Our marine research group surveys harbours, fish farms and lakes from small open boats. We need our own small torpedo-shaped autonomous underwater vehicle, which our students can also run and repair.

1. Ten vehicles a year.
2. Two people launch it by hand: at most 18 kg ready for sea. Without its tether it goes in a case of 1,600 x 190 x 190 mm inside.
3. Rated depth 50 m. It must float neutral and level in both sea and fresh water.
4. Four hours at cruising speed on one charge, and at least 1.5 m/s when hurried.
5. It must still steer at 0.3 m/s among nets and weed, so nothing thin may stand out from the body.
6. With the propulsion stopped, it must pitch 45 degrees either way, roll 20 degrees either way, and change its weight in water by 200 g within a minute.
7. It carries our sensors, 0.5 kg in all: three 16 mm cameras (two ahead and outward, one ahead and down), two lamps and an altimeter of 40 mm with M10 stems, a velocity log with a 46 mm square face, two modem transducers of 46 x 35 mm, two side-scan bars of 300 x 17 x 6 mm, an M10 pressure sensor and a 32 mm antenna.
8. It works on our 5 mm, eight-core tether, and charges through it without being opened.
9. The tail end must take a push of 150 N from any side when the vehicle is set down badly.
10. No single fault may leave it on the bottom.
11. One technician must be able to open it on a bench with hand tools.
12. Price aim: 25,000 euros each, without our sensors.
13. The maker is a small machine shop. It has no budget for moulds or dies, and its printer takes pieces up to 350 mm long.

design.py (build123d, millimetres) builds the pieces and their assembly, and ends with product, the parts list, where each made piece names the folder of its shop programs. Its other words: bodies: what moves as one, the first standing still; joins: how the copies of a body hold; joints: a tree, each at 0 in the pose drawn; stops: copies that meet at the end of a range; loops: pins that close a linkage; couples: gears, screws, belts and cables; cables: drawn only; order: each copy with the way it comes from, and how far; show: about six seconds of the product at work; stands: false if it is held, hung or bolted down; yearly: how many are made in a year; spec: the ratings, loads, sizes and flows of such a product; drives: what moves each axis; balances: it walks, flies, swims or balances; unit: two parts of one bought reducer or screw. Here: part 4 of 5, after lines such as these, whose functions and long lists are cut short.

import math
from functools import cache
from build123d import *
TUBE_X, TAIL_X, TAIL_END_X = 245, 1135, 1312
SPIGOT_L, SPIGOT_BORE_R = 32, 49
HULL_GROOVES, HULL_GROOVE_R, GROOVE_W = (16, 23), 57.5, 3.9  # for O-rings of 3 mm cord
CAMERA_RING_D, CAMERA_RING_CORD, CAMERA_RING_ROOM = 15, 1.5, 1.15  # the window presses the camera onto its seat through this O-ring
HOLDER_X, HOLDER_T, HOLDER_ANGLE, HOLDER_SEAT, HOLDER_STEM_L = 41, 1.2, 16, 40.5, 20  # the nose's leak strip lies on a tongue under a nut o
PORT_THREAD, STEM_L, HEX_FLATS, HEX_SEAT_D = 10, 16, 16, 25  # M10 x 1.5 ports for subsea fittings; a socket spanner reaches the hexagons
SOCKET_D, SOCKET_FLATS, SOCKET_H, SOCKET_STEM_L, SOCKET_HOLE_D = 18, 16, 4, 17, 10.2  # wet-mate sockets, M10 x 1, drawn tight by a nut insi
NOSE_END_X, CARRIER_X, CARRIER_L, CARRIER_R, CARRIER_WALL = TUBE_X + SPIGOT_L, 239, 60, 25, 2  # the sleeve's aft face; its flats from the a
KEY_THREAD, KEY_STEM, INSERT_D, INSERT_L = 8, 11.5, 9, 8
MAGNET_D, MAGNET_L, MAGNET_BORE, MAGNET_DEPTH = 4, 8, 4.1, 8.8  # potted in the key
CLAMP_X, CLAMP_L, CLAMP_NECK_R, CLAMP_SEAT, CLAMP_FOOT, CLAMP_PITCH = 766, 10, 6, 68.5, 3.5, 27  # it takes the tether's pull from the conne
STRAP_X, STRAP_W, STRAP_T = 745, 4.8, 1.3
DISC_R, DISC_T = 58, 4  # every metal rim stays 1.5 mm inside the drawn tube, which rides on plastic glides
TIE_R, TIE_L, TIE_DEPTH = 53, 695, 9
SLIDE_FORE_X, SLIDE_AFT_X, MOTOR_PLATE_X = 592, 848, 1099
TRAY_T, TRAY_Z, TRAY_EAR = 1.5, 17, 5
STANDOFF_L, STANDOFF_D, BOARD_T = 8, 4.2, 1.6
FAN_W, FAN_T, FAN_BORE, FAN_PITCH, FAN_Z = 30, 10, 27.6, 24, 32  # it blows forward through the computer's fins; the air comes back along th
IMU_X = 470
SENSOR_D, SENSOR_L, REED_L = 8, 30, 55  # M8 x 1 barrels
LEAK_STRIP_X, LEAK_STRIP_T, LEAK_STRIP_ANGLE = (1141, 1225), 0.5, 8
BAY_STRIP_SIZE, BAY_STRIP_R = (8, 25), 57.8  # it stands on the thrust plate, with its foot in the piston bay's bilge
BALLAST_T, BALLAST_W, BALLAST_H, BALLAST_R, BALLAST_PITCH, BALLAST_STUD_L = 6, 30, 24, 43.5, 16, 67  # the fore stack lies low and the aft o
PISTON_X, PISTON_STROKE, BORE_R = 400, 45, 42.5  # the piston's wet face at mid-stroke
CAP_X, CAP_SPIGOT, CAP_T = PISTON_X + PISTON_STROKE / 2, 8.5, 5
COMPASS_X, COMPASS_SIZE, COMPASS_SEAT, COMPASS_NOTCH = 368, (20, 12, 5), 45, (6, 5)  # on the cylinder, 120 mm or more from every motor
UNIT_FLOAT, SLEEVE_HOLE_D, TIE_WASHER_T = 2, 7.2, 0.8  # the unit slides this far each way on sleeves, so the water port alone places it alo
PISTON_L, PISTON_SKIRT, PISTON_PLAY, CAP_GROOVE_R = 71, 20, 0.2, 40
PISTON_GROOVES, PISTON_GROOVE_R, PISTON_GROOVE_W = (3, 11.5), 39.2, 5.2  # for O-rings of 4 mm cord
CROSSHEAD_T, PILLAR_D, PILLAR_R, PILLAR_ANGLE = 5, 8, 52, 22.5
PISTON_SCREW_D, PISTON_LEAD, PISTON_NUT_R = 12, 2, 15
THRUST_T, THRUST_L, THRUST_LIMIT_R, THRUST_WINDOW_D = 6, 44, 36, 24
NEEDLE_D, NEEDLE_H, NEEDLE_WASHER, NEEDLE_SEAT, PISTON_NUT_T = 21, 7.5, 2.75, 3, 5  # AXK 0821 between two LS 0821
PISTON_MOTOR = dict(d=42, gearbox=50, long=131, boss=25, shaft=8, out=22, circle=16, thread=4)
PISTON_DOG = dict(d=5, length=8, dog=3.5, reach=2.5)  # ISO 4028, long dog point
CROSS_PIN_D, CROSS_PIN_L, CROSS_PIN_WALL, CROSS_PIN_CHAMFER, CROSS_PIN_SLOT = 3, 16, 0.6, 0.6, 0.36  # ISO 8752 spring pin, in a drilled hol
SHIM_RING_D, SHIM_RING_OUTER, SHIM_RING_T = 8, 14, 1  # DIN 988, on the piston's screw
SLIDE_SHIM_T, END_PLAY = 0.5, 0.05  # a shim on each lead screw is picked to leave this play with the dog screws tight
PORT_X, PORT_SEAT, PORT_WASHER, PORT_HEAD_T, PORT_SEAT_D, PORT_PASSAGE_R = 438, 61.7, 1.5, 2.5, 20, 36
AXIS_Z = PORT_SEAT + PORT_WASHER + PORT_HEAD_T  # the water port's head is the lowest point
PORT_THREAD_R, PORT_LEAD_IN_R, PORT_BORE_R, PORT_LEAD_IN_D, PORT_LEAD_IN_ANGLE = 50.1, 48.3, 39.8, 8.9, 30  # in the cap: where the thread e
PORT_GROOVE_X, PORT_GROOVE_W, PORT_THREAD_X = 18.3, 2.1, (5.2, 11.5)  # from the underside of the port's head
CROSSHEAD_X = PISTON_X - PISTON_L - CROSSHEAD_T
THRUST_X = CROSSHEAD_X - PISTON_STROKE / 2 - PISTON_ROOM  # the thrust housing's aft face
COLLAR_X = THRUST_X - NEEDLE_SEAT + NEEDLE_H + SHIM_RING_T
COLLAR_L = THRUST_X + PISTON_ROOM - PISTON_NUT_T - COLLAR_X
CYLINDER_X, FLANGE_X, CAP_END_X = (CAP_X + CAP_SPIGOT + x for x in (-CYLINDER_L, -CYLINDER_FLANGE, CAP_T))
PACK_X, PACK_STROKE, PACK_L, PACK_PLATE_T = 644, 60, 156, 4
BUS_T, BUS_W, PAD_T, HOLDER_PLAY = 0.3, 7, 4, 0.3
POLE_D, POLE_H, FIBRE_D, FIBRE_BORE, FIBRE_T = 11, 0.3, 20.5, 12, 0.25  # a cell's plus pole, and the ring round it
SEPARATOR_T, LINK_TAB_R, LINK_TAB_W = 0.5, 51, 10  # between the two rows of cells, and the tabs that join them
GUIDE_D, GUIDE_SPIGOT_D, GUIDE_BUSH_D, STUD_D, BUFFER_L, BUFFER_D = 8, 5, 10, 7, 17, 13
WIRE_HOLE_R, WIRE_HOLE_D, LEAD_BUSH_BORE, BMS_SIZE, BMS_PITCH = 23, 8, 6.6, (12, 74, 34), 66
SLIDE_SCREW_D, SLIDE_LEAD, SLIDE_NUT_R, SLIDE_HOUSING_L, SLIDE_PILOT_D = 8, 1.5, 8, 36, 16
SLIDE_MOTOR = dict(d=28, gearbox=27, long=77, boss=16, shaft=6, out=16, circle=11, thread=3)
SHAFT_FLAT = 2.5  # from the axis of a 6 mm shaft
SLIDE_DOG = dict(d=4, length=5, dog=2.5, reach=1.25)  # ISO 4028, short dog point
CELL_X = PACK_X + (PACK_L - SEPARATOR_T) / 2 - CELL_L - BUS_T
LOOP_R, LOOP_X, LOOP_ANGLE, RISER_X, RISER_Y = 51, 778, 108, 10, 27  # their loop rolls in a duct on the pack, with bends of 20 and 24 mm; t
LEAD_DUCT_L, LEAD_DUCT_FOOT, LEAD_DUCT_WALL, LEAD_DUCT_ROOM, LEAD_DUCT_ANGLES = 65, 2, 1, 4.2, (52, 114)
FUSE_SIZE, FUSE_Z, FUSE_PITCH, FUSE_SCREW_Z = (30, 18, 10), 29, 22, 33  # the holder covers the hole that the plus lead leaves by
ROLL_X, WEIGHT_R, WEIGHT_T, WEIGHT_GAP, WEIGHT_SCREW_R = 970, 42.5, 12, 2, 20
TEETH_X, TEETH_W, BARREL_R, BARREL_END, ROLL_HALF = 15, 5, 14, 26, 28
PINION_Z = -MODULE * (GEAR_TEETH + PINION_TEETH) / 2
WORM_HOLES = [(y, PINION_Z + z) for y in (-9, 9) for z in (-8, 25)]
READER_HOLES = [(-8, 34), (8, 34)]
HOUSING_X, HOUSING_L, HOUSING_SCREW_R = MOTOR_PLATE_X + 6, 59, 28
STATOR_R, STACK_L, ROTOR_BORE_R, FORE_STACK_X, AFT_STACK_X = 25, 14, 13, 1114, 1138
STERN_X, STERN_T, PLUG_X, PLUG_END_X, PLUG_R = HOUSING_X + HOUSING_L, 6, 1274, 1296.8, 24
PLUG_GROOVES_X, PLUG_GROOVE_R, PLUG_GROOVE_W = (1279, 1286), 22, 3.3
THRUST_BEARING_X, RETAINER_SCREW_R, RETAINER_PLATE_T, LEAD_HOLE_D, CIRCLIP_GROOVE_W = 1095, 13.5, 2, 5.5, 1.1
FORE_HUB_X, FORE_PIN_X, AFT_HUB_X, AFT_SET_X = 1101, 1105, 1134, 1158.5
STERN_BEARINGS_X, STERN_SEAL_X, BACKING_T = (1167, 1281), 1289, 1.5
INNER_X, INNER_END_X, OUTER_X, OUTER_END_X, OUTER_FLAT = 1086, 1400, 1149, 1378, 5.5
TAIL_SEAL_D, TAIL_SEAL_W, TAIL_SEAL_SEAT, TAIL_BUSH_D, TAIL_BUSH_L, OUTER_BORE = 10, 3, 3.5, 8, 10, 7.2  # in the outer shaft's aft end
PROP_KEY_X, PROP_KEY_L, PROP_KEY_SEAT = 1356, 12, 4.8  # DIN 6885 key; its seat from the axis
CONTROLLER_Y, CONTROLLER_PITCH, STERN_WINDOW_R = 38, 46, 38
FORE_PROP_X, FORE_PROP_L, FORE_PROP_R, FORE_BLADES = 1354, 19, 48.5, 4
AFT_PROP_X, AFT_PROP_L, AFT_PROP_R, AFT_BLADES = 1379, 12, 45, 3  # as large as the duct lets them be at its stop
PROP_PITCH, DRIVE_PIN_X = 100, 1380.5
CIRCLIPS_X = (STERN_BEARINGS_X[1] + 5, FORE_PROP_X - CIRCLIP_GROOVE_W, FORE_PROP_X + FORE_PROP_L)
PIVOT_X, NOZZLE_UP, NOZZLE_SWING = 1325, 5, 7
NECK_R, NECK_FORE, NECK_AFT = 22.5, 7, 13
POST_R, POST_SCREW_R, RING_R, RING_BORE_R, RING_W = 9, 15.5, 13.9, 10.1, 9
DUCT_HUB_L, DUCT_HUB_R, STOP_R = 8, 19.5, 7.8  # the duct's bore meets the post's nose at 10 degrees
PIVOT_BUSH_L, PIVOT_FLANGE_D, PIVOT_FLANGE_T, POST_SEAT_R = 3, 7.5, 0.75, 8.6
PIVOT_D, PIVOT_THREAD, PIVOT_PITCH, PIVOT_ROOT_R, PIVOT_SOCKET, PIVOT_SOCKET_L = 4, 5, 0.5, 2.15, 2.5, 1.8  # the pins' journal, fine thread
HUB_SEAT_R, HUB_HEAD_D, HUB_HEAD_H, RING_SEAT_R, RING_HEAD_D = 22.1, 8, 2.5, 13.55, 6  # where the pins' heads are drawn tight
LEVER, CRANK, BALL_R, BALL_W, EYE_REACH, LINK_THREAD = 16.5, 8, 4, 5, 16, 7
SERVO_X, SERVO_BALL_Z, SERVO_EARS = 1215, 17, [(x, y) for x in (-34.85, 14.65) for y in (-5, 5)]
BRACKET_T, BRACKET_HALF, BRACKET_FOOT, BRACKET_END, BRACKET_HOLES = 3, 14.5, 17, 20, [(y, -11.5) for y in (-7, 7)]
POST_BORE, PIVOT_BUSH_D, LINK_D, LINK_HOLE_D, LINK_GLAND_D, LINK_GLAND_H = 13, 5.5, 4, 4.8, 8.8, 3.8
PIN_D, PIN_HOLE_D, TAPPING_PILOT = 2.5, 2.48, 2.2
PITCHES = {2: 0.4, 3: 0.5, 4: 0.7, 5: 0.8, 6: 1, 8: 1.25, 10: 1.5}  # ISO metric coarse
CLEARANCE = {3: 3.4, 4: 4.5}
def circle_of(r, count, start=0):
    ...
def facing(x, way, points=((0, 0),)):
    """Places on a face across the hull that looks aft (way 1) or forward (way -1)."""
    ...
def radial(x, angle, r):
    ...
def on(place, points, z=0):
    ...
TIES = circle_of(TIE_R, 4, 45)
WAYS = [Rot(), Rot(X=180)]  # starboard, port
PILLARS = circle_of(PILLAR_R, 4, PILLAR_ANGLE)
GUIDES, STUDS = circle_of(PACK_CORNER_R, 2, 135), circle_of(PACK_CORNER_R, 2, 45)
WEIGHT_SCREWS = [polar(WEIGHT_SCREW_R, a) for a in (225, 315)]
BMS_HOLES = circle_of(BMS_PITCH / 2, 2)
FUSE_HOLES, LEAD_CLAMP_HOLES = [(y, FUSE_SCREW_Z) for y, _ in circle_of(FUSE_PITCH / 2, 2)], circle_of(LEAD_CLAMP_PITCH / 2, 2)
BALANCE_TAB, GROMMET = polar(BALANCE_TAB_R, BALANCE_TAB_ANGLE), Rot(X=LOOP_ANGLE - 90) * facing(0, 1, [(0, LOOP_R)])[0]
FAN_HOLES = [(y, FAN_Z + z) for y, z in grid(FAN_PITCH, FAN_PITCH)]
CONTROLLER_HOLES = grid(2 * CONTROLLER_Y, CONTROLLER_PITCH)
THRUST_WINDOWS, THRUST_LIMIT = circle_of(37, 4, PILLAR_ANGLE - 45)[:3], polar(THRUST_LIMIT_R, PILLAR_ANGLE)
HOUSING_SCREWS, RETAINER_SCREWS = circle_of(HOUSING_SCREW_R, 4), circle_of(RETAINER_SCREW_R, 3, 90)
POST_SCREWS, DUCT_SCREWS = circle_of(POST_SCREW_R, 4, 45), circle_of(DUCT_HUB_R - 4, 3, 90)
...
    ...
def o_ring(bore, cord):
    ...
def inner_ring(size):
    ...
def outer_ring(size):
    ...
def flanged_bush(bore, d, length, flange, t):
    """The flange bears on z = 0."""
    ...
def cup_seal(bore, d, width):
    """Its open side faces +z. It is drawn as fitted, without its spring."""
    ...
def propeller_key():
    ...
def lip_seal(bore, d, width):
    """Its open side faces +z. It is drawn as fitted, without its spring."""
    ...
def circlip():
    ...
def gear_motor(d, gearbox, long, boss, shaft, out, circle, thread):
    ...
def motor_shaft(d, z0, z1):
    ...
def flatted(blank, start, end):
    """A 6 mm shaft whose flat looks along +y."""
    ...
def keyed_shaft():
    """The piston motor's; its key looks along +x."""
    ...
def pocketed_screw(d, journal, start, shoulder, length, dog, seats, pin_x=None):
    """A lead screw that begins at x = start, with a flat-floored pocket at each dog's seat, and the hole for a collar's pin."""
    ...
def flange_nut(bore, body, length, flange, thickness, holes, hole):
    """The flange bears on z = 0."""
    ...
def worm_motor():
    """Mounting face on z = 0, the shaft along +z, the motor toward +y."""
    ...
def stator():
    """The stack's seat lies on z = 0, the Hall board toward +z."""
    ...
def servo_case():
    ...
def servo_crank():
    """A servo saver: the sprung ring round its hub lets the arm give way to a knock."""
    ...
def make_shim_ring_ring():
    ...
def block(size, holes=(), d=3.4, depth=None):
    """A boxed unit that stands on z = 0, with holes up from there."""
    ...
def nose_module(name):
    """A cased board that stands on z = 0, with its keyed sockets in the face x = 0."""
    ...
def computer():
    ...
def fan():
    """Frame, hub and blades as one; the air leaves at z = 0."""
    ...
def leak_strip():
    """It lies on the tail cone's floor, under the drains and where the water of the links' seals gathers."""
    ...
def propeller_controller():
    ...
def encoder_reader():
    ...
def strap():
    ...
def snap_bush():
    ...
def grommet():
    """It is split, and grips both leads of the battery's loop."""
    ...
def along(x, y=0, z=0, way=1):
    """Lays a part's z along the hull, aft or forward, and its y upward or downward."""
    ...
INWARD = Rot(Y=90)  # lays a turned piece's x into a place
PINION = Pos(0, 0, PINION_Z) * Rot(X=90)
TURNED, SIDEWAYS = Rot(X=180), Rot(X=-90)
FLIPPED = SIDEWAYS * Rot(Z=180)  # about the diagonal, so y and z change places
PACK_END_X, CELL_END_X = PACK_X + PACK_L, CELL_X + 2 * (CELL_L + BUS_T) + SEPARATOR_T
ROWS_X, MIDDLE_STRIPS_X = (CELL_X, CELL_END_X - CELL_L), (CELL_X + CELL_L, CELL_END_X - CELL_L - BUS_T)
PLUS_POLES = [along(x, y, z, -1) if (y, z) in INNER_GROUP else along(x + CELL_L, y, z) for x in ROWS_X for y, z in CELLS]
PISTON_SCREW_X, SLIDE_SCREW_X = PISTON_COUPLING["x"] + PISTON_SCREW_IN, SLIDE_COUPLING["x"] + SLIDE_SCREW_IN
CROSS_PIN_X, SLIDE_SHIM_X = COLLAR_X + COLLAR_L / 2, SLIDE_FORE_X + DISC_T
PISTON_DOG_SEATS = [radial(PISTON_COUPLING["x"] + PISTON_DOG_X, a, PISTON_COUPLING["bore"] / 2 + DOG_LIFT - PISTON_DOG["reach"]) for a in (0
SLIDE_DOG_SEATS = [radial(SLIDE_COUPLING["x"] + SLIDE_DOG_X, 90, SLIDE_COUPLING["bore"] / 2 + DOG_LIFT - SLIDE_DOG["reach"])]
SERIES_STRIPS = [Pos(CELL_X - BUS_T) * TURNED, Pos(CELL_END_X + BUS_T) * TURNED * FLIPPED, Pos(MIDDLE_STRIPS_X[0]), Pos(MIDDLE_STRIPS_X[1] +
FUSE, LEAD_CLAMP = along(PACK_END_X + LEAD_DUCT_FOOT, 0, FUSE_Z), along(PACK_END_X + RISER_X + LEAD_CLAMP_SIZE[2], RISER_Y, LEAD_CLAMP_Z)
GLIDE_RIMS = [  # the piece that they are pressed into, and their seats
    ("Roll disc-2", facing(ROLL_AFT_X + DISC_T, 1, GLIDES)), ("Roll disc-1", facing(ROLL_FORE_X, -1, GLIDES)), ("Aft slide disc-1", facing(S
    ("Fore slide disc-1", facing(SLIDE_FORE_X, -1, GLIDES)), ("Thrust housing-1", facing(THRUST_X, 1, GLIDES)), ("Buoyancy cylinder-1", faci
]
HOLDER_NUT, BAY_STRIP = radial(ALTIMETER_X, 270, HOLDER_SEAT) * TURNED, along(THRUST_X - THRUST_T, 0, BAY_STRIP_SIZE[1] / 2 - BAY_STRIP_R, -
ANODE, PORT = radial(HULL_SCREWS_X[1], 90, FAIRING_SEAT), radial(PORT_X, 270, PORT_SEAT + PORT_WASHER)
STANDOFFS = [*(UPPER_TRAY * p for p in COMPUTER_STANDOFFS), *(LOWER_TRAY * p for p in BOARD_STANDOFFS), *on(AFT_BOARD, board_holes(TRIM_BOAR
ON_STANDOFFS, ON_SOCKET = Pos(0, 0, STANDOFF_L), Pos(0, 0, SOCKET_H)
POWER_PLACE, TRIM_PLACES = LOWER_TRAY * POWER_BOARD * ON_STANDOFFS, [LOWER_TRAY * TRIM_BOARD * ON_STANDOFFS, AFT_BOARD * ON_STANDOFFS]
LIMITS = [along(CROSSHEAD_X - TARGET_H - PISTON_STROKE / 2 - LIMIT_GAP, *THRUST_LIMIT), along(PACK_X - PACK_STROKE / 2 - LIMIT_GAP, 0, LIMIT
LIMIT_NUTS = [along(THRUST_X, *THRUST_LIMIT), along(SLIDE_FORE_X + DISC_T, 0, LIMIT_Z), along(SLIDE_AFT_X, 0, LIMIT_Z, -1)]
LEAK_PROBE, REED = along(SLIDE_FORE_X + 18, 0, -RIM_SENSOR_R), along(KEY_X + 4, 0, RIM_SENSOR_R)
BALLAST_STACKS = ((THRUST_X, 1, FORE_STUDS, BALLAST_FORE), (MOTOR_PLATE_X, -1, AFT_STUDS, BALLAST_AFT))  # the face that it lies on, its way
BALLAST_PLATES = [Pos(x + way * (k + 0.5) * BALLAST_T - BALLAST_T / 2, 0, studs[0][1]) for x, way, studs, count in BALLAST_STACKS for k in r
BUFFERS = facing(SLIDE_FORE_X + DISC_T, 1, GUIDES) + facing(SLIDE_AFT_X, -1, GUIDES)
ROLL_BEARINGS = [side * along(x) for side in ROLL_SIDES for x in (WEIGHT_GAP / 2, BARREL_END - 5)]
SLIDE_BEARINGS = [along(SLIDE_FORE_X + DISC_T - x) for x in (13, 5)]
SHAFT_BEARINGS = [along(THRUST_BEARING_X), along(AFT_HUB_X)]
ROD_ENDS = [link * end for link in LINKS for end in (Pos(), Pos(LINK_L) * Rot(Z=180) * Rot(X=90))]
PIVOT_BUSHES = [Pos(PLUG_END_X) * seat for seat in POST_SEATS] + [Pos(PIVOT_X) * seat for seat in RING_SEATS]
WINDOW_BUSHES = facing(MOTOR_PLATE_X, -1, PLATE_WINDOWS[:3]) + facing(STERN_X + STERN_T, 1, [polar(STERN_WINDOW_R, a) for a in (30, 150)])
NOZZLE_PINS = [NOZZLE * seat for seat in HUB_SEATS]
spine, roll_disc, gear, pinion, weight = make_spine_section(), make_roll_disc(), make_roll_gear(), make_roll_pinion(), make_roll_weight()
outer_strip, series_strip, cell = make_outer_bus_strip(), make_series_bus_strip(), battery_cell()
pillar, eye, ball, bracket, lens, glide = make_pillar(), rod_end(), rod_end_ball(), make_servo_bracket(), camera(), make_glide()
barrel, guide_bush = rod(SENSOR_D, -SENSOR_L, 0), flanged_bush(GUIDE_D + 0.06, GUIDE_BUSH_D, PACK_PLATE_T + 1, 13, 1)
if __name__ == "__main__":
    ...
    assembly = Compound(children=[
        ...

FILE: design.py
        Pos(CLAMP_X) * make_tether_clamp(),  # Tether clamp-1
        *[hole * screw("pan", 2.9, 9.5) for hole in on(Pos(CLAMP_X), CLAMP_HOLES, CLAMP_SEAT + CLAMP_FOOT)],  # Clamp screw
        Pos(STRAP_X) * strap(),  # Hull strap-1
        *[along(TAIL_X - SPIGOT_L + TIE_DEPTH - TIE_L, y, z, -1) * rod(4, -TIE_L, 0) for y, z in TIES],  # Tie rod
        *[seat * lock_nut(4) for seat in facing(BAYS["unit"][0] - TIE_WASHER_T, -1, TIES)],  # Tie nut
        *[seat * ring_of(9, 4.3, 0, TIE_WASHER_T) for seat in facing(BAYS["unit"][0], -1, TIES)],  # Tie washer
        *[Pos(BAYS["unit"][0], y, z) * make_tie_sleeve() for y, z in TIES],  # Tie sleeve
        *[Pos(BAYS["tray"][0], y, z) * make_tray_spacer() for y, z in TIES],  # Tray spacer
        *[Pos(BAYS["slide"][0], y, z) * make_slide_spacer() for y, z in TIES],  # Slide spacer
        *[Pos(BAYS["board"][0], y, z) * make_board_spacer() for y, z in TIES],  # Board spacer
        *[Pos(BAYS["roll"][0], y, z) * make_roll_spacer() for y, z in TIES],  # Roll spacer
        *[Pos(BAYS["tail"][0], y, z) * make_tail_spacer() for y, z in TIES],  # Tail spacer
        *[seat * INWARD * glide for _, seats in GLIDE_RIMS for seat in seats],  # Glide
        Pos(SLIDE_AFT_X) * GROMMET * grommet(),  # Grommet-1
        *[place * ring_of(WIRE_HOLE_D, LEAD_BUSH_BORE, -PACK_PLATE_T, 0) for place in facing(PACK_END_X, 1, circle_of(WIRE_HOLE_R, 4)[:3])],  # Lead bush
        *[way * Pos(WAY_SPANS["slide"][0]) * make_long_cable_guide() for way in WAYS],  # Long cable guide
        *[way * Pos(x) * make_short_cable_guide() for x in SHORT_WAYS_X for way in WAYS],  # Short cable guide
        UPPER_TRAY * make_computer_tray(),  # Computer tray-1
        LOWER_TRAY * make_board_tray(),  # Board tray-1
        *[place * ring_of(STANDOFF_D, 3, 0, STANDOFF_L) for place in STANDOFFS],  # Standoff
        *[place * Pos(0, 0, STANDOFF_L + BOARD_T) * screw("cap", 3, 6) for place in STANDOFFS],  # Board screw
        UPPER_TRAY * COMPUTER * ON_STANDOFFS * computer(),  # Computer-1
        Pos(IMU_X, 0, TRAY_Z + TRAY_T) * block((24, 22, 10)),  # Inertial unit-1
        POWER_PLACE * make_power_board(),  # Power board-1
        TRIM_PLACES[0] * make_trim_board(),  # Trim board-1
        TRIM_PLACES[1] * make_roll_board(),  # Roll board-1
        Pos(CARRIER_X) * make_nose_carrier(),  # Nose carrier-1
        *[seat * screw("countersunk", 3, 10) for seat in facing(NOSE_END_X, 1, LEG_SCREWS)],  # Carrier screw
        MODULE_PLACES["Sonar module"] * nose_module("Sonar module"),  # Sonar module-1
        MODULE_PLACES["Modem module"] * nose_module("Modem module"),  # Modem module-1
        MODULE_PLACES["Network switch"] * nose_module("Network switch"),  # Network switch-1
        NOSE_BOARD * make_nose_board(),  # Nose board-1
        *[hole * screw("pan", 2.9, 9.5) for hole in on(NOSE_BOARD, NOSE_BOARD_HOLES, BOARD_T)],  # Nose board screw
        *[place * barrel for place in LIMITS],  # Limit switch
        *[place * thin_nut() for place in LIMIT_NUTS],  # Limit switch nut
        LEAK_PROBE * barrel,  # Leak probe-1
        Rot(X=270 - LEAK_STRIP_ANGLE / 2) * leak_strip(),  # Leak strip-1
        BAY_STRIP * block((*BAY_STRIP_SIZE, LEAK_STRIP_T)),  # Bay leak strip-1
        along(SLIDE_FORE_X + DISC_T, 0, FAN_Z) * fan(),  # Fan-1
        *[seat * screw("cap", 3, 14) for seat in facing(SLIDE_FORE_X + DISC_T + FAN_T, 1, FAN_HOLES)],  # Fan screw
        REED * rod(SENSOR_D, -REED_L, 0),  # Reed switch-1
        *[place * make_trim_ballast() for place in BALLAST_PLATES],  # Trim ballast
        *[seat * rod(4, -BALLAST_STUD_L, 0) for x, way, studs, _ in BALLAST_STACKS for seat in facing(x - way * THRUST_T, -way, studs)],  # Ballast stud
        *[seat * lock_nut(4) for x, way, studs, count in BALLAST_STACKS for seat in facing(x + way * count * BALLAST_T, way, studs)],  # Ballast nut
        *[seat * screw("countersunk", 4, 12) for seat in facing(THRUST_X - THRUST_T, -1, PILLARS)],  # Thrust plate screw
        Pos(CAP_X) * make_buoyancy_cap(),  # Buoyancy cap-1
        Pos(CAP_X) * make_port_shoe(),  # Port shoe-1
        Pos(CYLINDER_X) * make_buoyancy_cylinder(),  # Buoyancy cylinder-1
        Pos(COMPASS_X, 0, COMPASS_SEAT) * block(COMPASS_SIZE),  # Compass-1
        along(CAP_X + 2.8 + GROOVE_W / 2) * o_ring(2 * CAP_GROOVE_R, 3),  # Cylinder O-ring-1
        *[along(PISTON_X - g - PISTON_GROOVE_W / 2) * o_ring(78, 4) for g in PISTON_GROOVES],  # Piston O-ring
        *[Pos(THRUST_X, y, z) * pillar for y, z in PILLARS],  # Pillar
        *[seat * screw("cap", 4, 16) for seat in facing(CAP_END_X, 1, PILLARS)],  # Pillar screw
        Pos(PISTON_X - PISTON_L) * make_piston(),  # Piston-1
        Pos(CROSSHEAD_X) * make_crosshead(),  # Crosshead-1
        along(CROSSHEAD_X, *THRUST_LIMIT, -1) * screw("button", 4, 12),  # Target screw-1
        along(CROSSHEAD_X + CROSSHEAD_T, *THRUST_LIMIT) * lock_nut(4),  # Target nut-1
        along(CROSSHEAD_X) * flange_nut(PISTON_SCREW_D, 20, 20, 38, PISTON_NUT_T, PISTON_NUT_SCREWS, CLEARANCE[4]),  # Piston nut-1
        *[seat * screw("cap", 4, 20) for seat in facing(CROSSHEAD_X - PISTON_NUT_T, -1, PISTON_NUT_SCREWS)],  # Piston nut screw
        along(PISTON_SCREW_X) * pocketed_screw(PISTON_SCREW_D, PISTON_COUPLING["bore"], PISTON_SCREW_X, COLLAR_X + COLLAR_L, 104, PISTON_DOG["dog"], PISTON_DOG_SEATS, CROSS_PIN_X),  # Piston lead screw-1
        Pos(PISTON_MOTOR_X) * make_thrust_housing(),  # Thrust housing-1
        along(THRUST_X - NEEDLE_SEAT) * ring_of(NEEDLE_D, 8.2, 0, NEEDLE_H - NEEDLE_WASHER),  # Thrust bearing seat-1
        along(COLLAR_X - SHIM_RING_T) * ring_of(NEEDLE_D - 0.3, 8, -NEEDLE_WASHER, 0),  # Thrust bearing washer-1
        along(COLLAR_X - SHIM_RING_T) * make_shim_ring_ring(),  # Piston shim-1
        SIDEWAYS * Pos(COLLAR_X) * make_stop_collar(),  # Stop collar-1
        along(THRUST_X - THRUST_T - 5) * outer_ring("688"),  # Piston bearing outer-1
        along(THRUST_X - THRUST_T - 5) * inner_ring("688"),  # Piston bearing inner-1
        SIDEWAYS * Pos(PISTON_COUPLING["x"]) * make_piston_coupling(),  # Piston coupling-1
        radial(PISTON_COUPLING["x"] + PISTON_COUPLING["screws"][0], 0, PISTON_COUPLING["d"] / 2) * screw("set", 4, 5),  # Piston set screw-1
        *[seat * dog_screw(**PISTON_DOG) for seat in PISTON_DOG_SEATS],  # Piston dog screw
        radial(CROSS_PIN_X, 0, CROSS_PIN_L / 2) * Rot(Z=90) * spring_pin(),  # Cross pin-1
        along(PISTON_MOTOR_X) * gear_motor(**PISTON_MOTOR),  # Piston motor-1
        SIDEWAYS * along(PISTON_MOTOR_X) * keyed_shaft(),  # Piston motor shaft-1
        *[seat * screw("cap", 4, 50) for seat in facing(THRUST_X, 1, circle_of(PISTON_MOTOR["circle"], 4, 45))],  # Piston motor screw
        *[place * ring_of(BUFFER_D, GUIDE_D - 0.2, 0, BUFFER_L) for place in BUFFERS],  # Buffer
        PORT * INWARD * make_water_port(),  # Water port-1
        PORT * ring_of(18, 12.7, -PORT_WASHER, 0),  # Port seal-1
        PORT * Pos(0, 0, -PORT_GROOVE_X - PORT_GROOVE_W / 2) * o_ring(5.5, 1.5),  # Port O-ring-1
        PORT * rod(10, PORT_HEAD_T - 1, PORT_HEAD_T),  # Strainer-1
        Pos(SLIDE_FORE_X) * make_fore_slide_disc(),  # Fore slide disc-1
        Pos(SLIDE_AFT_X) * make_aft_slide_disc(),  # Aft slide disc-1
        *[Pos(SLIDE_FORE_X, y, z) * make_guide_rod() for y, z in GUIDES],  # Guide rod
        Pos(SLIDE_MOTOR_X) * make_slide_housing(),  # Slide housing-1
        *[place * outer_ring("686") for place in SLIDE_BEARINGS],  # Slide bearing outer
        *[place * inner_ring("686") for place in SLIDE_BEARINGS],  # Slide bearing inner
        along(SLIDE_SCREW_X) * pocketed_screw(SLIDE_SCREW_D, SLIDE_COUPLING["bore"], SLIDE_SCREW_X, SLIDE_SHIM_X + SLIDE_SHIM_T, 114, SLIDE_DOG["dog"], SLIDE_DOG_SEATS),  # Slide lead screw-1
        along(SLIDE_SHIM_X) * ring_of(SLIDE_SCREW_D, SLIDE_COUPLING["bore"], 0, SLIDE_SHIM_T),  # Slide shim-1
        SLIDE_DOG_SEATS[0] * dog_screw(**SLIDE_DOG),  # Slide dog screw-1
        Pos(SLIDE_COUPLING["x"]) * make_slide_coupling(),  # Slide coupling-1
        *[radial(SLIDE_COUPLING["x"] + x, 90, SHAFT_FLAT + 4) * screw("set", 3, 4) for x in SLIDE_COUPLING["screws"]],  # Slide set screw
        along(SLIDE_MOTOR_X) * gear_motor(**SLIDE_MOTOR),  # Slide motor-1
        along(SLIDE_MOTOR_X) * flatted(motor_shaft(SLIDE_MOTOR["shaft"], -4, SLIDE_MOTOR["out"]), 5, SLIDE_MOTOR["out"]),  # Slide motor shaft-1
        *[seat * screw("cap", 3, 45) for seat in facing(SLIDE_FORE_X + DISC_T, 1, circle_of(SLIDE_MOTOR["circle"], 4, 45))],  # Slide motor screw
        *[place * make_pack_plate() for place in (Pos(PACK_X), Pos(PACK_END_X) * FLIPPED)],  # Pack plate
        *[place * guide_bush for place in facing(PACK_X, -1, GUIDES) + facing(PACK_END_X, 1, GUIDES)],  # Guide bush
        *[Pos(PACK_X + PACK_PLATE_T, y, z) * make_pack_stud() for y, z in STUDS],  # Pack stud
        *[seat * screw("countersunk", 4, 12) for seat in facing(PACK_X, -1, STUDS) + facing(PACK_END_X, 1, STUDS)],  # Pack screw
        *[Pos(x) * make_cell_pad() for x in (PACK_X + PACK_PLATE_T, PACK_END_X - PACK_PLATE_T - PAD_T)],  # Cell pad
        *[Pos(x + HOLDER_PLAY) * make_cell_holder() for x in ROWS_X],  # Cell holder
        *[pole * cell for pole in PLUS_POLES],  # Battery cell
        *[pole * ring_of(FIBRE_D, FIBRE_BORE, -POLE_H, FIBRE_T - POLE_H) for pole in PLUS_POLES],  # Pole ring
        *[place * make_terminal_bus_strip() for place in (Pos(CELL_X - BUS_T), Pos(CELL_END_X + BUS_T) * FLIPPED)],  # Terminal bus strip
        *[Pos(x) * TURNED * outer_strip for x in MIDDLE_STRIPS_X],  # Outer bus strip
        *[place * series_strip for place in SERIES_STRIPS],  # Series bus strip
        Pos(MIDDLE_STRIPS_X[0] + BUS_T) * make_row_separator(),  # Row separator-1
        along(MIDDLE_STRIPS_X[0] + BUS_T, 0, -LINK_TAB_R) * ring_of(7, 3.2, 0, SEPARATOR_T),  # Tab washer-1
        along(MIDDLE_STRIPS_X[0], 0, -LINK_TAB_R, -1) * screw("cap", 3, 6),  # Tab screw-1
        along(MIDDLE_STRIPS_X[1] + BUS_T, 0, -LINK_TAB_R) * lock_nut(3),  # Tab nut-1
        along(PACK_END_X) * block((*BMS_SIZE[1:], BMS_SIZE[0]), BMS_HOLES),  # Battery protection-1
        *[seat * screw("cap", 3, 16) for seat in facing(PACK_END_X + BMS_SIZE[0], 1, BMS_HOLES)],  # Protection screw
        Pos(PACK_END_X) * make_lead_duct(),  # Lead duct-1
        Pos(PACK_END_X + RISER_X) * make_lead_clamp(),  # Lead clamp-1
        *[hole * screw("pan", 2.9, 9.5) for hole in on(LEAD_CLAMP, LEAD_CLAMP_HOLES)],  # Lead clamp screw
        FUSE * block(FUSE_SIZE, [(y, z - FUSE_Z) for y, z in FUSE_HOLES]),  # Pack fuse-1
        *[seat * screw("cap", 3, 16) for seat in facing(PACK_END_X + LEAD_DUCT_FOOT + FUSE_SIZE[2], 1, FUSE_HOLES)],  # Fuse screw
        along(PACK_X) * flange_nut(SLIDE_SCREW_D, 10.2, 11.5, 22, 3.5, SLIDE_NUT_SCREWS, CLEARANCE[3]),  # Slide nut-1
        *[seat * screw("cap", 3, 8) for seat in facing(PACK_X - 3.5, -1, SLIDE_NUT_SCREWS)],  # Slide nut screw
        *[side * Pos(ROLL_HALF) * roll_disc for side in ROLL_SIDES],  # Roll disc
        Pos(ROLL_X) * make_roll_axle(),  # Roll axle-1
        *[side * along(BARREL_END) * ring_of(14.6, 12.1, 0, ROLL_HALF - BARREL_END - 0.1) for side in ROLL_SIDES],  # Axle ring
        *[place * outer_ring("6801") for place in ROLL_BEARINGS],  # Roll bearing outer
        *[place * inner_ring("6801") for place in ROLL_BEARINGS],  # Roll bearing inner
        *[side * gear for side in ROLL_SIDES],  # Roll gear
        *[side * Pos(WEIGHT_GAP / 2) * weight for side in ROLL_SIDES],  # Roll weight
        *[side * seat * screw("cap", 4, 12) for side in ROLL_SIDES for seat in facing(WEIGHT_GAP / 2 + 6, -1, WEIGHT_SCREWS)],  # Weight screw
        *[side * along(TEETH_X + TEETH_W) * ring_of(41, 2 * BARREL_R, 0, 5) for side in ROLL_SIDES],  # Roll encoder ring
        *[side * along(ROLL_HALF - 7) * encoder_reader() for side in ROLL_SIDES],  # Roll encoder reader
        *[side * seat * screw("cap", 3, 12) for side in ROLL_SIDES for seat in facing(ROLL_HALF - 7, -1, READER_HOLES)],  # Reader screw
        *[side * PINION * pinion for side in ROLL_SIDES],  # Roll pinion
        *[side * PINION * radial(PINION_SET_X, 0, SHAFT_FLAT + 4) * screw("set", 3, 4) for side in ROLL_SIDES],  # Pinion set screw
        *[side * along(ROLL_HALF + DISC_T, 0, PINION_Z, -1) * Rot(Z=180) * worm_motor() for side in ROLL_SIDES],  # Roll motor
        *[side * along(ROLL_HALF + DISC_T, 0, PINION_Z, -1) * Rot(Z=180) * flatted(motor_shaft(6, -5.2, 14), 3, 14) for side in ROLL_SIDES],  # Roll motor shaft
        *[side * seat * screw("countersunk", 3, 8) for side in ROLL_SIDES for seat in facing(ROLL_HALF, -1, WORM_HOLES)],  # Roll motor screw
        Pos(THRUST_BEARING_X) * make_motor_plate(),  # Motor plate-1

        Pos(THRUST_BEARING_X - RETAINER_PLATE_T) * make_bearing_retainer(),  # Bearing retainer-1
        *[seat * screw("cap", 3, 8) for seat in facing(THRUST_BEARING_X - RETAINER_PLATE_T, -1, RETAINER_SCREWS)],  # Bearing retainer screw
        *[along(MOTOR_PLATE_X, y, 0, -1) * propeller_controller() for y in (CONTROLLER_Y, -CONTROLLER_Y)],  # Propeller controller
        *[seat * screw("cap", 3, 8) for seat in facing(MOTOR_PLATE_X - 2, -1, CONTROLLER_HOLES)],  # Controller screw
        *[place * snap_bush() for place in WINDOW_BUSHES],  # Window bush
        Pos(HOUSING_X) * make_motor_housing(),  # Motor housing-1
        *[seat * screw("cap", 3, 12) for seat in facing(MOTOR_PLATE_X, -1, HOUSING_SCREWS) + facing(STERN_X + STERN_T, 1, HOUSING_SCREWS)],  # Housing screw
        *[place * stator() for place in (along(FORE_STACK_X + STACK_L, way=-1), along(AFT_STACK_X))],  # Propeller motor stator
        *[along(x) * ring_of(33.8, 2 * ROTOR_BORE_R, -2, STACK_L + 2) for x in (FORE_STACK_X, AFT_STACK_X)],  # Propeller motor rotor
        Pos(FORE_HUB_X) * make_fore_rotor_hub(),  # Fore rotor hub-1
        Pos(FORE_PIN_X, 0, -5) * rod(PIN_D, 0, 10),  # Hub pin-1
        Pos(AFT_HUB_X) * make_aft_rotor_hub(),  # Aft rotor hub-1
        radial(AFT_SET_X, 90, OUTER_FLAT + 4) * screw("set", 3, 4),  # Hub set screw-1
        Pos(INNER_X) * make_inner_shaft(),  # Inner shaft-1
        Pos(OUTER_X) * make_outer_shaft(),  # Outer shaft-1
        *[place * outer_ring("626") for place in SHAFT_BEARINGS],  # Shaft bearing outer
        *[place * inner_ring("626") for place in SHAFT_BEARINGS],  # Shaft bearing inner
        *[along(x) * outer_ring("6801") for x in STERN_BEARINGS_X],  # Stern bearing outer
        *[along(x) * inner_ring("6801") for x in STERN_BEARINGS_X],  # Stern bearing inner
        along(OUTER_END_X - TAIL_SEAL_SEAT) * cup_seal(6, TAIL_SEAL_D, TAIL_SEAL_W),  # Inner shaft seal-1
        Pos(STERN_SEAL_X - BACKING_T) * make_backing_ring(),  # Backing ring-1
        along(STERN_SEAL_X) * lip_seal(12, 22, 6),  # Stern seal-1
        *[along(x) * Rot(Z=90) * circlip() for x in (CIRCLIPS_X[0], CIRCLIPS_X[1] + 0.1, CIRCLIPS_X[2])],  # Circlip
        along(OUTER_END_X - TAIL_SEAL_SEAT) * ring_of(TAIL_BUSH_D + 0.05, 6.06, -TAIL_BUSH_L, 0),  # Tail bush-1
        *[place * lock_nut(6) for place in (along(THRUST_BEARING_X, way=-1), along(AFT_PROP_X + AFT_PROP_L))],  # Shaft nut
        Pos(STERN_X) * make_stern_tube(),  # Stern tube-1
        *[along(x + PLUG_GROOVE_W / 2) * o_ring(2 * PLUG_GROOVE_R, 2.5) for x in PLUG_GROOVES_X],  # Stern O-ring
        Pos(FORE_PROP_X) * make_fore_propeller(),  # Fore propeller-1
        Pos(PROP_KEY_X, 0, PROP_KEY_SEAT) * propeller_key(),  # Propeller key-1
        Pos(AFT_PROP_X) * make_aft_propeller(),  # Aft propeller-1
        Pos(DRIVE_PIN_X, 0, -7) * rod(PIN_D, 0, 14),  # Drive pin-1
        Pos(PLUG_END_X) * make_gimbal_post(),  # Gimbal post-1
        *[seat * screw("cap", 3, 8) for seat in facing(PLUG_END_X + 3, 1, POST_SCREWS)],  # Post screw
        Pos(PIVOT_X) * make_gimbal_ring(),  # Gimbal ring-1
        *[place * flanged_bush(PIVOT_D + 0.02, PIVOT_BUSH_D, PIVOT_BUSH_L, PIVOT_FLANGE_D, PIVOT_FLANGE_T) for place in PIVOT_BUSHES],  # Pivot bush
        *[Pos(PIVOT_X) * seat * INWARD * make_yaw_pin() for seat in YAW_SEATS],  # Yaw pin
        NOZZLE * make_nozzle_hub(),  # Nozzle hub-1
        NOZZLE_PINS[0] * INWARD * make_pitch_pin(),  # Pitch pin-1
        NOZZLE_PINS[1] * INWARD * make_long_pitch_pin(),  # Long pitch pin-1
        NOZZLE_PINS[2] * INWARD * make_link_pin(),  # Link pin-1
        NOZZLE * make_duct(),  # Duct-1
        *[NOZZLE * seat * screw("countersunk", 3, 14) for seat in facing(NECK_AFT + DUCT_HUB_L, 1, DUCT_SCREWS)],  # Duct screw
        *[place * bracket for place in SERVOS],  # Servo bracket
        *[seat * Pos(0, 0, BRACKET_T) * screw("cap", 3, 8) for seat in BRACKET_SEATS],  # Bracket screw
        *[place * servo_case() for place in SERVOS],  # Nozzle servo
        *[hole * screw("cap", 3, 6) for place in SERVOS for hole in on(place, SERVO_EARS, 2.5)],  # Servo screw
        *[place * servo_crank() for place in CRANKS],  # Nozzle servo crank
        *[place * Pos(0, 0, BALL_W / 2) * screw("cap", 4, 10) for place in FORE_BALLS],  # Crank screw
        *[link * Pos(EYE_REACH - LINK_THREAD) * make_steering_link() for link in LINKS],  # Steering link
        *[place * o_ring(LINK_D, 3) for place in facing(PLUG_END_X - LINK_GLAND_H / 2, 1, LINK_HOLES)],  # Link O-ring
        *[place * eye for place in ROD_ENDS],  # Rod end
        *[place * ball for pair in zip(FORE_BALLS, AFT_BALLS) for place in pair],  # Rod end ball
    ])
    assembly.move(Pos(0, 0, AXIS_Z))


# The product

AFT, FORE, UP, DOWN, STARBOARD, TO_PORT = [1, 0, 0], [-1, 0, 0], [0, 0, 1], [0, 0, -1], [0, 1, 0], [0, -1, 0]
ALUMINIUM, SHEET, STAINLESS, BRASS, ACETAL = "aluminium 6061-T6", "aluminium 5052-H32", "stainless steel 316", "brass C360", "acetal (POM)"
BLACK, GREY, LIGHT_GREY = "#17191a plastic", "#5d6660 plastic", "#b4b9b4 plastic"


def at(x, y=0, z=0):
    return [round(x, 3), round(y, 3), round(z + AXIS_Z, 3)]


def out_of(place):
    return [round(c, 4) for c in place.z_axis.direction]


def copies(name, *numbers):
    """The copies of one piece: so many from the first, or those listed."""
    return [f"{name}-{k}" for k in (range(1, numbers[0] + 1) if len(numbers) == 1 else numbers)]


def made(material, finish, *names, **more):
    return {name: {"folder": name.lower().replace(" ", "_"), "material": material, "finish": finish, **more} for name in names}


def unit(name, material, finish, grams, *threads):
    return {"bought": name, "material": material, "finish": finish, "grams": grams, **({"threads": list(threads)} if threads else {})}


def thread(male, d, start, end, pitch=None):
    return {"male": male, "d": d, "pitch": pitch or PITCHES[d], "from": list(start), "to": list(end)}


def tapped(points, d, z0, z1):
    return [thread(False, d, (x, y, z0), (x, y, z1)) for x, y in points]


def standard(name, *pieces):
    """Screws, nuts, dowel pins and inserts are A4 stainless."""
    stainless = {"material": STAINLESS, "finish": "stainless steel"} if name.startswith(("ISO", "ROD", "TAPPING", "INSERT")) else {}
    return {piece: {"bought": name, **stainless} for piece in pieces}


def threaded(name, material, finish, *threads):
    return made(material, finish, name, threads=list(threads))


def hole_thread(place, d, depth, pitch=None):
    return thread(False, d, place.position, (place * Pos(0, 0, -depth)).position, pitch)


STEM, SOCKET_STEM = thread(True, PORT_THREAD, (0, 0, 0), (0, 0, -STEM_L)), thread(True, PORT_THREAD, (0, 0, 0), (0, 0, -SOCKET_STEM_L), 1)
PISTON_DRIVE = "DC gear motor with encoder, planetary 100:1, keyed shaft, 42 x 131 mm, 24 V 2.8 A, 60 rpm, 5 N m"
SLIDE_DRIVE = "DC gear motor with encoder, planetary 19:1, 28 x 77 mm, 24 V 0.4 A, 450 rpm, 0.1 N m"
ROLL_DRIVE = "self-locking DC worm gear motor, 24 V 0.15 A, 35 rpm, 0.5 N m"
PROPELLER_DRIVE = "frameless brushless motor kit 50 x 14 mm with Hall sensors, 24 V 4.4 A, 0.42 N m"
NOZZLE_DRIVE = "low-profile digital servo with position feedback, metal gears, 12 V, 1 N m, stalls at 1.5 N m, with a servo-saver horn that gives at 1.6 N m"
PISTON_SCREW_SET, SLIDE_SCREW_SET = "lead screw Tr12x2, end machined, with bronze flange nut", "lead screw Tr8x1.5, end machined, with bronze flange nut"
ENCODER, THRUST_BEARING, BALL_JOINT = "magnetic encoder ring and reader 41, bore 28, absolute 18 bit", "needle thrust bearing AXK 0821 with two LS washers, 8 x 21 x 7.5", "stainless miniature ball link M3, ball 8, bore 4"
TETHER_PAIR, SONAR_PAIR = (f"low-profile wet-mate bulkhead socket with flats, stem M10x1, with right-angle plug, {poles} poles" for poles in (8, 2))

# Threads in metal that have no lock nut get thread lock, those in acetal a grade for plastics; the switch key and the water port get none. It isn't listed among the joins
# The stems and bodies that pass the nose's wall are sold with their O-rings, which aren't drawn
# All O-rings go in with silicone grease, the lead screws and their bearings with lithium grease
pieces = {
    **made(ACETAL, LIGHT_GREY, "Nose housing"),
    **made(ALUMINIUM, "#e2ee2c paint", "Hull tube"),
    **made(ALUMINIUM, "aluminium", "Window retainer", "Deck plate", "Motor plate", "Motor housing", "Stern tube", "Backing ring", "Fore rotor hub", "Aft rotor hub", "Buoyancy cylinder", "Thrust housing", "Slide housing", "Pillar", "Guide rod", "Pack stud", "Roll axle", "Roll gear"),
    **made(ALUMINIUM, "aluminium", "Tie sleeve", "Tray spacer", "Slide spacer", "Board spacer", "Roll spacer", "Tail spacer", "Bearing retainer", "Fore slide disc", "Aft slide disc", "Roll disc"),
    **made(ALUMINIUM, "black anodised aluminium", "Gimbal post"),
    **made(SHEET, "aluminium", "Computer tray", "Board tray", "Servo bracket"),
    **made(STAINLESS, "stainless steel", "Piston coupling", "Slide coupling", "Stop collar", "Inner shaft", "Outer shaft", "Steering link"),
    **made(BRASS, "brass", "Roll pinion", "Roll weight", "Pack plate", "Trim ballast"),
    **made(ACETAL, "white plastic", "Crosshead", "Glide"),
    **made("acrylic", "clear", "Camera window"),
    **made("PA12", BLACK, "Hump", "Spine section", "Spine deck", "Spine tail", "Key ramp", "Tether clamp", "Duct", "Fore propeller", "Aft propeller", "Cell holder", "Nose carrier"),
    **made("PA12", BLACK, "Socket saddle", "Strip holder", "Port shoe", "Lead duct", "Lead clamp"),
    **made("PA12", GREY, "Rail section", "Sonar cradle"),
    **made("PA12", LIGHT_GREY, "Rail toe", "Rail root", "Rail tail"),
    **made("PVC", "grey plastic", "Long cable guide", "Short cable guide"),
    **made("silicone", "red rubber", "Cell pad"),
    **made("steel DC01", "nickel", "Terminal bus strip", "Outer bus strip", "Series bus strip"),
    **made("PET", "white plastic", "Piston", "Row separator"),
    **made("FR4", "green", "Power board", "Trim board", "Roll board", "Nose board"),
    **threaded("Tail cone", ALUMINIUM, "aluminium", *(hole_thread(place, 4, TIE_DEPTH + 1.2) for place in facing(0, -1, TIES))),
    **threaded("Buoyancy cap", ALUMINIUM, "aluminium", hole_thread(radial(PORT_X - CAP_X, 270, DISC_R), PORT_THREAD, DISC_R - PORT_THREAD_R, 1)),
    **threaded("Water port", STAINLESS, "stainless steel", thread(True, PORT_THREAD, *((x, 0, 0) for x in PORT_THREAD_X), 1)),
    **threaded("Switch key", "PVC", "white plastic", thread(True, KEY_THREAD, (2.5, 0, 0), (KEY_STEM, 0, 0))),
    **threaded("Gimbal ring", STAINLESS, "stainless steel", *(hole_thread(seat, PIVOT_THREAD, RING_SEAT_R - RING_BORE_R, PIVOT_PITCH) for seat in YAW_SEATS)),
    **threaded("Nozzle hub", ALUMINIUM, "black anodised aluminium", *(hole_thread(seat, PIVOT_THREAD, 3, PIVOT_PITCH) for seat in HUB_SEATS)),
    **{name: threaded(name, STAINLESS, "stainless steel", thread(True, PIVOT_THREAD, (head[-1][0], 0, 0), (seat - shoulder, 0, 0), PIVOT_PITCH))[name] for name, (head, seat, shoulder, _) in PIVOT_PINS.items()},
    "Hull screw": {"bought": "ISO7380 M4x8", "material": STAINLESS, "finish": "blackened stainless steel"},
    "Nose screw": {"bought": "ISO7380 M4x10", "material": STAINLESS, "finish": "blackened stainless steel"},
    **standard("ISO7380 M4x12", "Fairing screw", "Target screw"),
    **standard("ISO7380 M4x14", "Long fairing screw", "Anode screw"),
    **standard("ISO4762 M3x6", "Board screw", "Servo screw", "Tab screw"),
    **standard("ISO4762 M3x8", "Slide nut screw", "Bearing retainer screw", "Controller screw", "Post screw", "Bracket screw"),
    **standard("ISO4762 M4x10", "Crank screw"),
    **standard("ISO4762 M3x12", "Transducer screw", "Reader screw", "Housing screw"),
    **standard("ISO4762 M3x14", "Fan screw"),
    **standard("ISO4762 M3x16", "Protection screw", "Fuse screw"),
    **standard("ISO4762 M3x45", "Slide motor screw"),
    **standard("ISO4762 M4x12", "Weight screw"),
    **standard("ISO4762 M4x20", "Piston nut screw"),
    **standard("ISO4762 M4x16", "Pillar screw"),
    **standard("ISO4762 M4x50", "Piston motor screw"),
    **standard("ISO10642 M3x8", "Roll motor screw"),
    **standard("ISO10642 M3x10", "Carrier screw"),
    **standard("ISO10642 M3x12", "Retainer screw"),
    **standard("ISO10642 M3x14", "Duct screw", "Log screw"),
    **standard("ISO10642 M4x12", "Thrust plate screw", "Pack screw"),
    **standard("ISO4026 M3x4", "Slide set screw", "Pinion set screw", "Hub set screw"),
    **standard("ISO4026 M4x5", "Piston set screw"),
    **{
        name: unit(f"dog-point set screw ISO 4028 M{dog['d']} x {dog['length']}, A4, thread lock", STAINLESS, "stainless steel", grams, thread(True, dog["d"], (0, 0, dog["length"]), (0, 0, dog["reach"])))
        for name, dog, grams in (("Piston dog screw", PISTON_DOG, 0.93), ("Slide dog screw", SLIDE_DOG, 0.36))
    },
    "Cross pin": {**unit(f"slotted spring pin ISO 8752 {CROSS_PIN_D} x {CROSS_PIN_L}, heavy duty, type C stainless, 6.32 kN", "stainless steel 420", "stainless steel", 0.52), "flexible": True},
    **standard("TAPPING 2.9x9.5", "Deck screw", "Clamp screw", "Nose board screw", "Lead clamp screw"),
    **standard("ISO2338 2.5x10", "Hub pin"),
    **standard("ISO2338 2.5x14", "Drive pin"),
    "Tie rod": {"bought": f"ROD M4x{TIE_L}", "material": ALUMINIUM, "finish": "aluminium"},
    **standard(f"ROD M4x{BALLAST_STUD_L}", "Ballast stud"),
    **standard("ISO10511 M4", "Tie nut", "Target nut", "Ballast nut"),
    **standard("ISO10511 M3", "Tab nut"),
    "Tab washer": {"bought": "ISO7089 M3", "material": "copper", "finish": "copper"},
    **standard("ISO4035 M8x1", "Limit switch nut"),
    **standard("ISO4035 M10", "Holder nut"),
    **standard("ISO7089 M4", "Tie washer"),
    "Socket nut": unit("thin panel nut M10x1, hexagon 14, 3 thick, brass", BRASS, "nickel", 2.51, thread(False, PORT_THREAD, (0, 0, 0), (0, 0, 3), 1)),
    **standard("ISO7040 M6", "Shaft nut"),
    **standard("STANDOFF M3x8", "Standoff"),
    **standard(f"MAGNET {MAGNET_D}x{MAGNET_L}", "Key magnet"),
    **standard(f"INSERT M{KEY_THREAD}x{INSERT_L}", "Key insert"),
    **standard("ORING 115x3", "Hull O-ring"),
    **standard("ORING 80x3", "Cylinder O-ring"),
    **standard("ORING 78x4", "Piston O-ring"),
    **standard("ORING 44x2.5", "Stern O-ring"),
    **standard("ORING 20x2.5", "Window O-ring"),
    **standard(f"ORING {CAMERA_RING_D}x{CAMERA_RING_CORD}", "Camera O-ring"),
    **standard("ORING 5.5x1.5", "Port O-ring"),
    **standard("ORING 4x3", "Link O-ring"),
    **standard("BEARING 626", "Shaft bearing outer", "Shaft bearing inner"),
    **standard("BEARING 686", "Slide bearing outer", "Slide bearing inner"),
    **standard("BEARING 688", "Piston bearing outer", "Piston bearing inner"),
    **standard("BEARING 6801", "Roll bearing outer", "Roll bearing inner", "Stern bearing outer", "Stern bearing inner"),
    "Thrust bearing seat": unit(THRUST_BEARING, "bearing steel 100Cr6", "steel", 8),
    "Thrust bearing washer": unit(THRUST_BEARING, "bearing steel 100Cr6", "steel", 6),
    "Circlip": {**unit("stainless retaining ring DIN 471 for a 12 mm shaft", "stainless spring steel 301", "stainless steel", 0.5), "flexible": True},
    "Axle ring": unit("shim ring 12 x 14.6 x 1.9", STAINLESS, "stainless steel", 0.8),
    "Piston shim": unit("shim ring 8 x 14 x 1, steel, DIN 988", "steel strip, cold rolled", "steel", 0.814),
    "Slide shim": unit("shim ring 6 x 8 x 0.5", STAINLESS, "stainless steel", 0.09),
    "Pivot bush": unit("flanged plain bush 4 x 5.5 x 3, flange 7.5, plastic", ACETAL, GREY, 0.1),
    "Guide bush": unit("flanged plain bush 8 x 10 x 5, flange 13, plastic", ACETAL, GREY, 0.3),
    "Tail bush": unit("plain bush 6 x 8 x 10, dry-running plastic", ACETAL, GREY, 0.3),
    "Inner shaft seal": unit("spring-loaded rotary seal 6 x 10 x 3 for unhardened shafts, 20 bar", "PTFE", "white plastic", 0.3),
    "Stern seal": unit("spring-loaded rotary seal 12 x 22 x 6 for unhardened shafts, 20 bar", "PTFE", "white plastic", 3),
    "Propeller key": unit("parallel key DIN 6885 A 3 x 3 x 12", STAINLESS, "stainless steel", 0.8),
    "Port seal": unit("bonded seal M12, 12.7 x 18 x 1.5, nitrile", STAINLESS, "stainless steel", 1),
    "Strainer": unit("rimmed wire mesh filter disc 10 x 1, 0.3 mm mesh", STAINLESS, "stainless steel", 0.2),
    "Buffer": unit("polyurethane buffer sleeve 13 x 7.8 x 17", "TPU", "black rubber", 1.7),
    "Grommet": unit("split cable grommet, two bores of 3.6, for a hole of 12 in 4 mm plate", "rubber CR", "black rubber", 1),
    "Lead bush": unit("insulating bush 6.6 x 8 x 4, nylon", "PA6", "white plastic", 0.1),
    "Window bush": unit("snap-in cable bush, bore 10.4, for a hole of 12 in 6 mm plate, nylon", "PA6", "white plastic", 0.2),
    "Anode": unit("zinc button anode 14 x 6", "zinc", "zinc", 5),
    "Hull strap": {**unit("cable tie 4.8 x 500, nylon", "PA6", BLACK, 4), "flexible": True},
    "Rod end": unit(BALL_JOINT, STAINLESS, "stainless steel", 2, thread(False, 3, (EYE_REACH, 0, 0), (EYE_REACH - LINK_THREAD - 1.5, 0, 0))),
    "Rod end ball": unit(BALL_JOINT, STAINLESS, "stainless steel", 1.2),
    "Piston lead screw": unit(PISTON_SCREW_SET, STAINLESS, "stainless steel", 65),
    "Piston nut": unit(PISTON_SCREW_SET, "phosphor bronze", "bronze", 78),
    "Slide lead screw": unit(SLIDE_SCREW_SET, STAINLESS, "stainless steel", 35),
    "Slide nut": unit(SLIDE_SCREW_SET, "phosphor bronze", "bronze", 12),
    "Piston motor": unit(PISTON_DRIVE, "steel", "steel", 702, *tapped(circle_of(PISTON_MOTOR["circle"], 4, 45), 4, 0, -8)),
    "Piston motor shaft": unit(PISTON_DRIVE, "steel", "steel", 12),
    "Slide motor": unit(SLIDE_DRIVE, "steel", "steel", 165, *tapped(circle_of(SLIDE_MOTOR["circle"], 4, 45), 3, 0, -8)),
    "Slide motor shaft": unit(SLIDE_DRIVE, "steel", "steel", 4),
    "Roll motor": unit(ROLL_DRIVE, "zinc", "zinc", 152, *tapped([(y, z - PINION_Z) for y, z in WORM_HOLES], 3, 0, -5)),
    "Roll motor shaft": unit(ROLL_DRIVE, "steel", "steel", 4),
    "Roll encoder ring": unit(ENCODER, "stainless steel 430", "dark grey plastic", 22),
    "Roll encoder reader": unit(ENCODER, "PBT-GF30", BLACK, 6),
    "Propeller motor stator": unit(PROPELLER_DRIVE, "electrical steel M270-35A", "copper", 114),
    "Propeller motor rotor": unit(PROPELLER_DRIVE, "steel", "steel", 49),
    "Propeller controller": unit("brushless motor controller with CAN, Hall inputs and 12 V servo output, 24 V 15 A", ALUMINIUM, "blue anodised aluminium", 45),
    "Nozzle servo": unit(NOZZLE_DRIVE, ALUMINIUM, "black anodised aluminium", 55),
    "Nozzle servo crank": unit(NOZZLE_DRIVE, ALUMINIUM, "aluminium", 4, thread(False, PIVOT_D, (0, -CRANK, SERVO_BALL_Z - BALL_W / 2), (0, -CRANK, 10))),
    "Battery cell": unit("lithium-ion cell 21700, 3.6 V 4 Ah", "steel", "#2a62b8 plastic", 69),
    "Pole ring": unit("self-adhesive insulating ring for 21700 cells, 12 x 20.5 x 0.25", "vulcanised fibre", "#3f7a55 plastic", 0.07),
    "Battery protection": unit("battery protection board 6S 30 A with balancer and thermistor, cased", "ABS", BLACK, 40),
    "Pack fuse": unit("panel holder with cover and mini blade fuse, 30 A 32 V", "PA6", BLACK, 8),
    "Computer": unit("embedded computer module with carrier and heat sink, 12 V 15 W", ALUMINIUM, "black anodised aluminium", 150),
    "Inertial unit": unit("inertial measurement unit, 5 V 0.3 W", ALUMINIUM, "orange anodised aluminium", 10),
    "Compass": unit("three-axis compass module, 5 V", "ABS", BLACK, 2),
    "Fan": unit("axial fan 30 x 30 x 10, 12 V 1 W, 7 m3/h", "PBT-GF30", BLACK, 9),
    "Network switch": unit("embedded Ethernet switch, 8 ports with passive power, cased, 12 V 1.5 W", "ABS", BLACK, 26),
    "Modem module": unit("acoustic modem board for two transducers, serial, cased, 12 V 1 W", "ABS", BLACK, 18),
    "Sonar module": unit("two-channel side-scan sonar board, Ethernet, cased, 12 V 3 W", "ABS", BLACK, 30),
    "Limit switch": unit("inductive proximity sensor M8 x 1, 2 mm on all metals (factor 1), 5 to 30 V", STAINLESS, "stainless steel", 8, thread(True, SENSOR_D, (0, 0, 0), (0, 0, -SENSOR_L), 1)),
    "Leak probe": unit("leak sensor M8 x 1, 5 V", "PBT-GF30", BLACK, 3, thread(True, SENSOR_D, (0, 0, 0), (0, 0, -SENSOR_L), 1)),
    "Leak strip": unit("self-adhesive leak sensor strip 85 x 8, 5 V", "PET", "white plastic", 0.5),
    "Nose leak strip": unit("self-adhesive leak sensor strip 30 x 8, 5 V", "PET", "white plastic", 0.2),
    "Bay leak strip": unit("self-adhesive leak sensor strip 25 x 8, 5 V", "PET", "white plastic", 0.15),
    "Reed switch": unit("reed switch M8 x 1, 100 V 0.5 A", "PBT-GF30", BLACK, 5, thread(True, SENSOR_D, (0, 0, 0), (0, 0, -REED_L), 1)),
    "Camera": unit("flanged bullet camera 16 mm with locating key, Ethernet, 12 V 1 W", ALUMINIUM, BLACK, 12),
    "Lamp": unit("subsea LED lamp 40 mm, stem M10, 12 V 5 W", ALUMINIUM, "black anodised aluminium", 42, STEM),
    "Altimeter": unit("sonar altimeter 40 mm, stem M10, 5 V 0.5 W", ALUMINIUM, BLACK, 33, thread(True, PORT_THREAD, (0, 0, 0), (0, 0, -HOLDER_STEM_L))),
    "Modem transducer": unit("potted acoustic modem transducer 46 x 35 with sealed stem", "TPU", BLACK, 45),
    "Velocity log": unit("Doppler velocity log 46 x 46 with sealed body, 12 V 3 W", ALUMINIUM, BLACK, 70),
    "Pressure sensor": unit("depth pressure sensor 30 bar, stem M10, 5 V", STAINLESS, "stainless steel", 18, STEM),
    "Antenna": unit("potted GNSS and Wi-Fi antenna with receivers, Ethernet, stem M10, 12 V 1.5 W", "TPU", BLACK, 25, STEM),
    "Relief valve": unit("pressure relief valve with vacuum test port, opens at 0.7 bar inside, stem M10", ALUMINIUM, "black anodised aluminium", 6, STEM),
    "Tether socket": unit(TETHER_PAIR, STAINLESS, "stainless steel", 14, SOCKET_STEM),
    "Tether plug": unit(TETHER_PAIR, "rubber CR", "black rubber", 4),
    "Sonar socket": unit(SONAR_PAIR, STAINLESS, "stainless steel", 14, SOCKET_STEM),
    "Sonar plug": unit(SONAR_PAIR, "rubber CR", "black rubber", 2),
    "Side-scan transducer": unit("potted side-scan sonar transducer 300 x 17 x 6", "TPU", GREY, 75),
    "Strobe": unit("potted recovery strobe with its own cell", "PC", "white plastic", 3),
    "Tether connector": unit("wet-mate in-line connector pair with a neck for a clamp, 8 poles", "rubber CR", "black rubber", 25),
}

bodies = {
    "hull": ["Tail cone-1"],
    "piston": ["Piston-1", "Crosshead-1", "Target screw-1", "Target nut-1", "Piston nut-1", *copies("Piston nut screw", 4), *copies("Piston O-ring", 2)],
    "piston screw": ["Piston lead screw-1", "Piston coupling-1", "Piston set screw-1", *copies("Piston dog screw", 2), "Stop collar-1", "Cross pin-1", "Piston motor shaft-1", "Piston bearing inner-1", "Thrust bearing washer-1", "Piston shim-1"],
    "battery": [
        *copies("Pack plate", 2), *copies("Guide bush", 4), *copies("Pack stud", 2), *copies("Pack screw", 4), *copies("Cell pad", 2), *copies("Cell holder", 2), *copies("Battery cell", 24), *copies("Pole ring", 24),
        *copies("Terminal bus strip", 2), *copies("Outer bus strip", 2), *copies("Series bus strip", 4), "Row separator-1", "Tab washer-1", "Tab screw-1", "Tab nut-1",
        "Battery protection-1", *copies("Protection screw", 2), *copies("Lead bush", 3), "Slide nut-1", *copies("Slide nut screw", 4),
        "Lead duct-1", "Lead clamp-1", *copies("Lead clamp screw", 2), "Pack fuse-1", *copies("Fuse screw", 2),
    ],
    "slide screw": ["Slide lead screw-1", "Slide coupling-1", "Slide set screw-1", "Slide dog screw-1", "Slide shim-1", "Slide motor shaft-1", *copies("Slide bearing inner", 2)],
    **{f"{end} weight": [f"Roll gear-{k}", f"Roll weight-{k}", f"Roll encoder ring-{k}", *copies("Weight screw", 2 * k - 1, 2 * k), *copies("Roll bearing outer", 2 * k - 1, 2 * k)] for k, end in ((1, "fore"), (2, "aft"))},
    **{f"{end} pinion": [f"Roll pinion-{k}", f"Pinion set screw-{k}", f"Roll motor shaft-{k}"] for k, end in ((1, "fore"), (2, "aft"))},
    "gimbal": ["Gimbal ring-1", *copies("Yaw pin", 2), *copies("Pivot bush", 3, 4)],
    "nozzle": ["Nozzle hub-1", "Duct-1", *copies("Duct screw", 3), "Pitch pin-1", "Long pitch pin-1", "Link pin-1", *copies("Rod end ball", 2, 4)],
    **{f"{axis} crank": [f"Nozzle servo crank-{k}", f"Crank screw-{k}", f"Rod end ball-{2 * k - 1}"] for k, axis in ((1, "pitch"), (2, "yaw"))},
    **{f"{axis} link": [f"Steering link-{k}", *copies("Rod end", 2 * k - 1, 2 * k)] for k, axis in ((1, "pitch"), (2, "yaw"))},
    "fore propeller": [
        "Outer shaft-1", "Fore propeller-1", "Propeller key-1", "Aft rotor hub-1", "Hub set screw-1", "Propeller motor rotor-2", "Shaft bearing outer-2", "Inner shaft seal-1", "Tail bush-1",
        *copies("Stern bearing inner", 2), *copies("Circlip", 3),
    ],
    "aft propeller": ["Inner shaft-1", "Aft propeller-1", "Drive pin-1", "Fore rotor hub-1", "Hub pin-1", "Propeller motor rotor-1", *copies("Shaft bearing inner", 2), *copies("Shaft nut", 2)],
}


def join(kind, host, *guests):
    return [[guest, host, kind] for guest in guests]
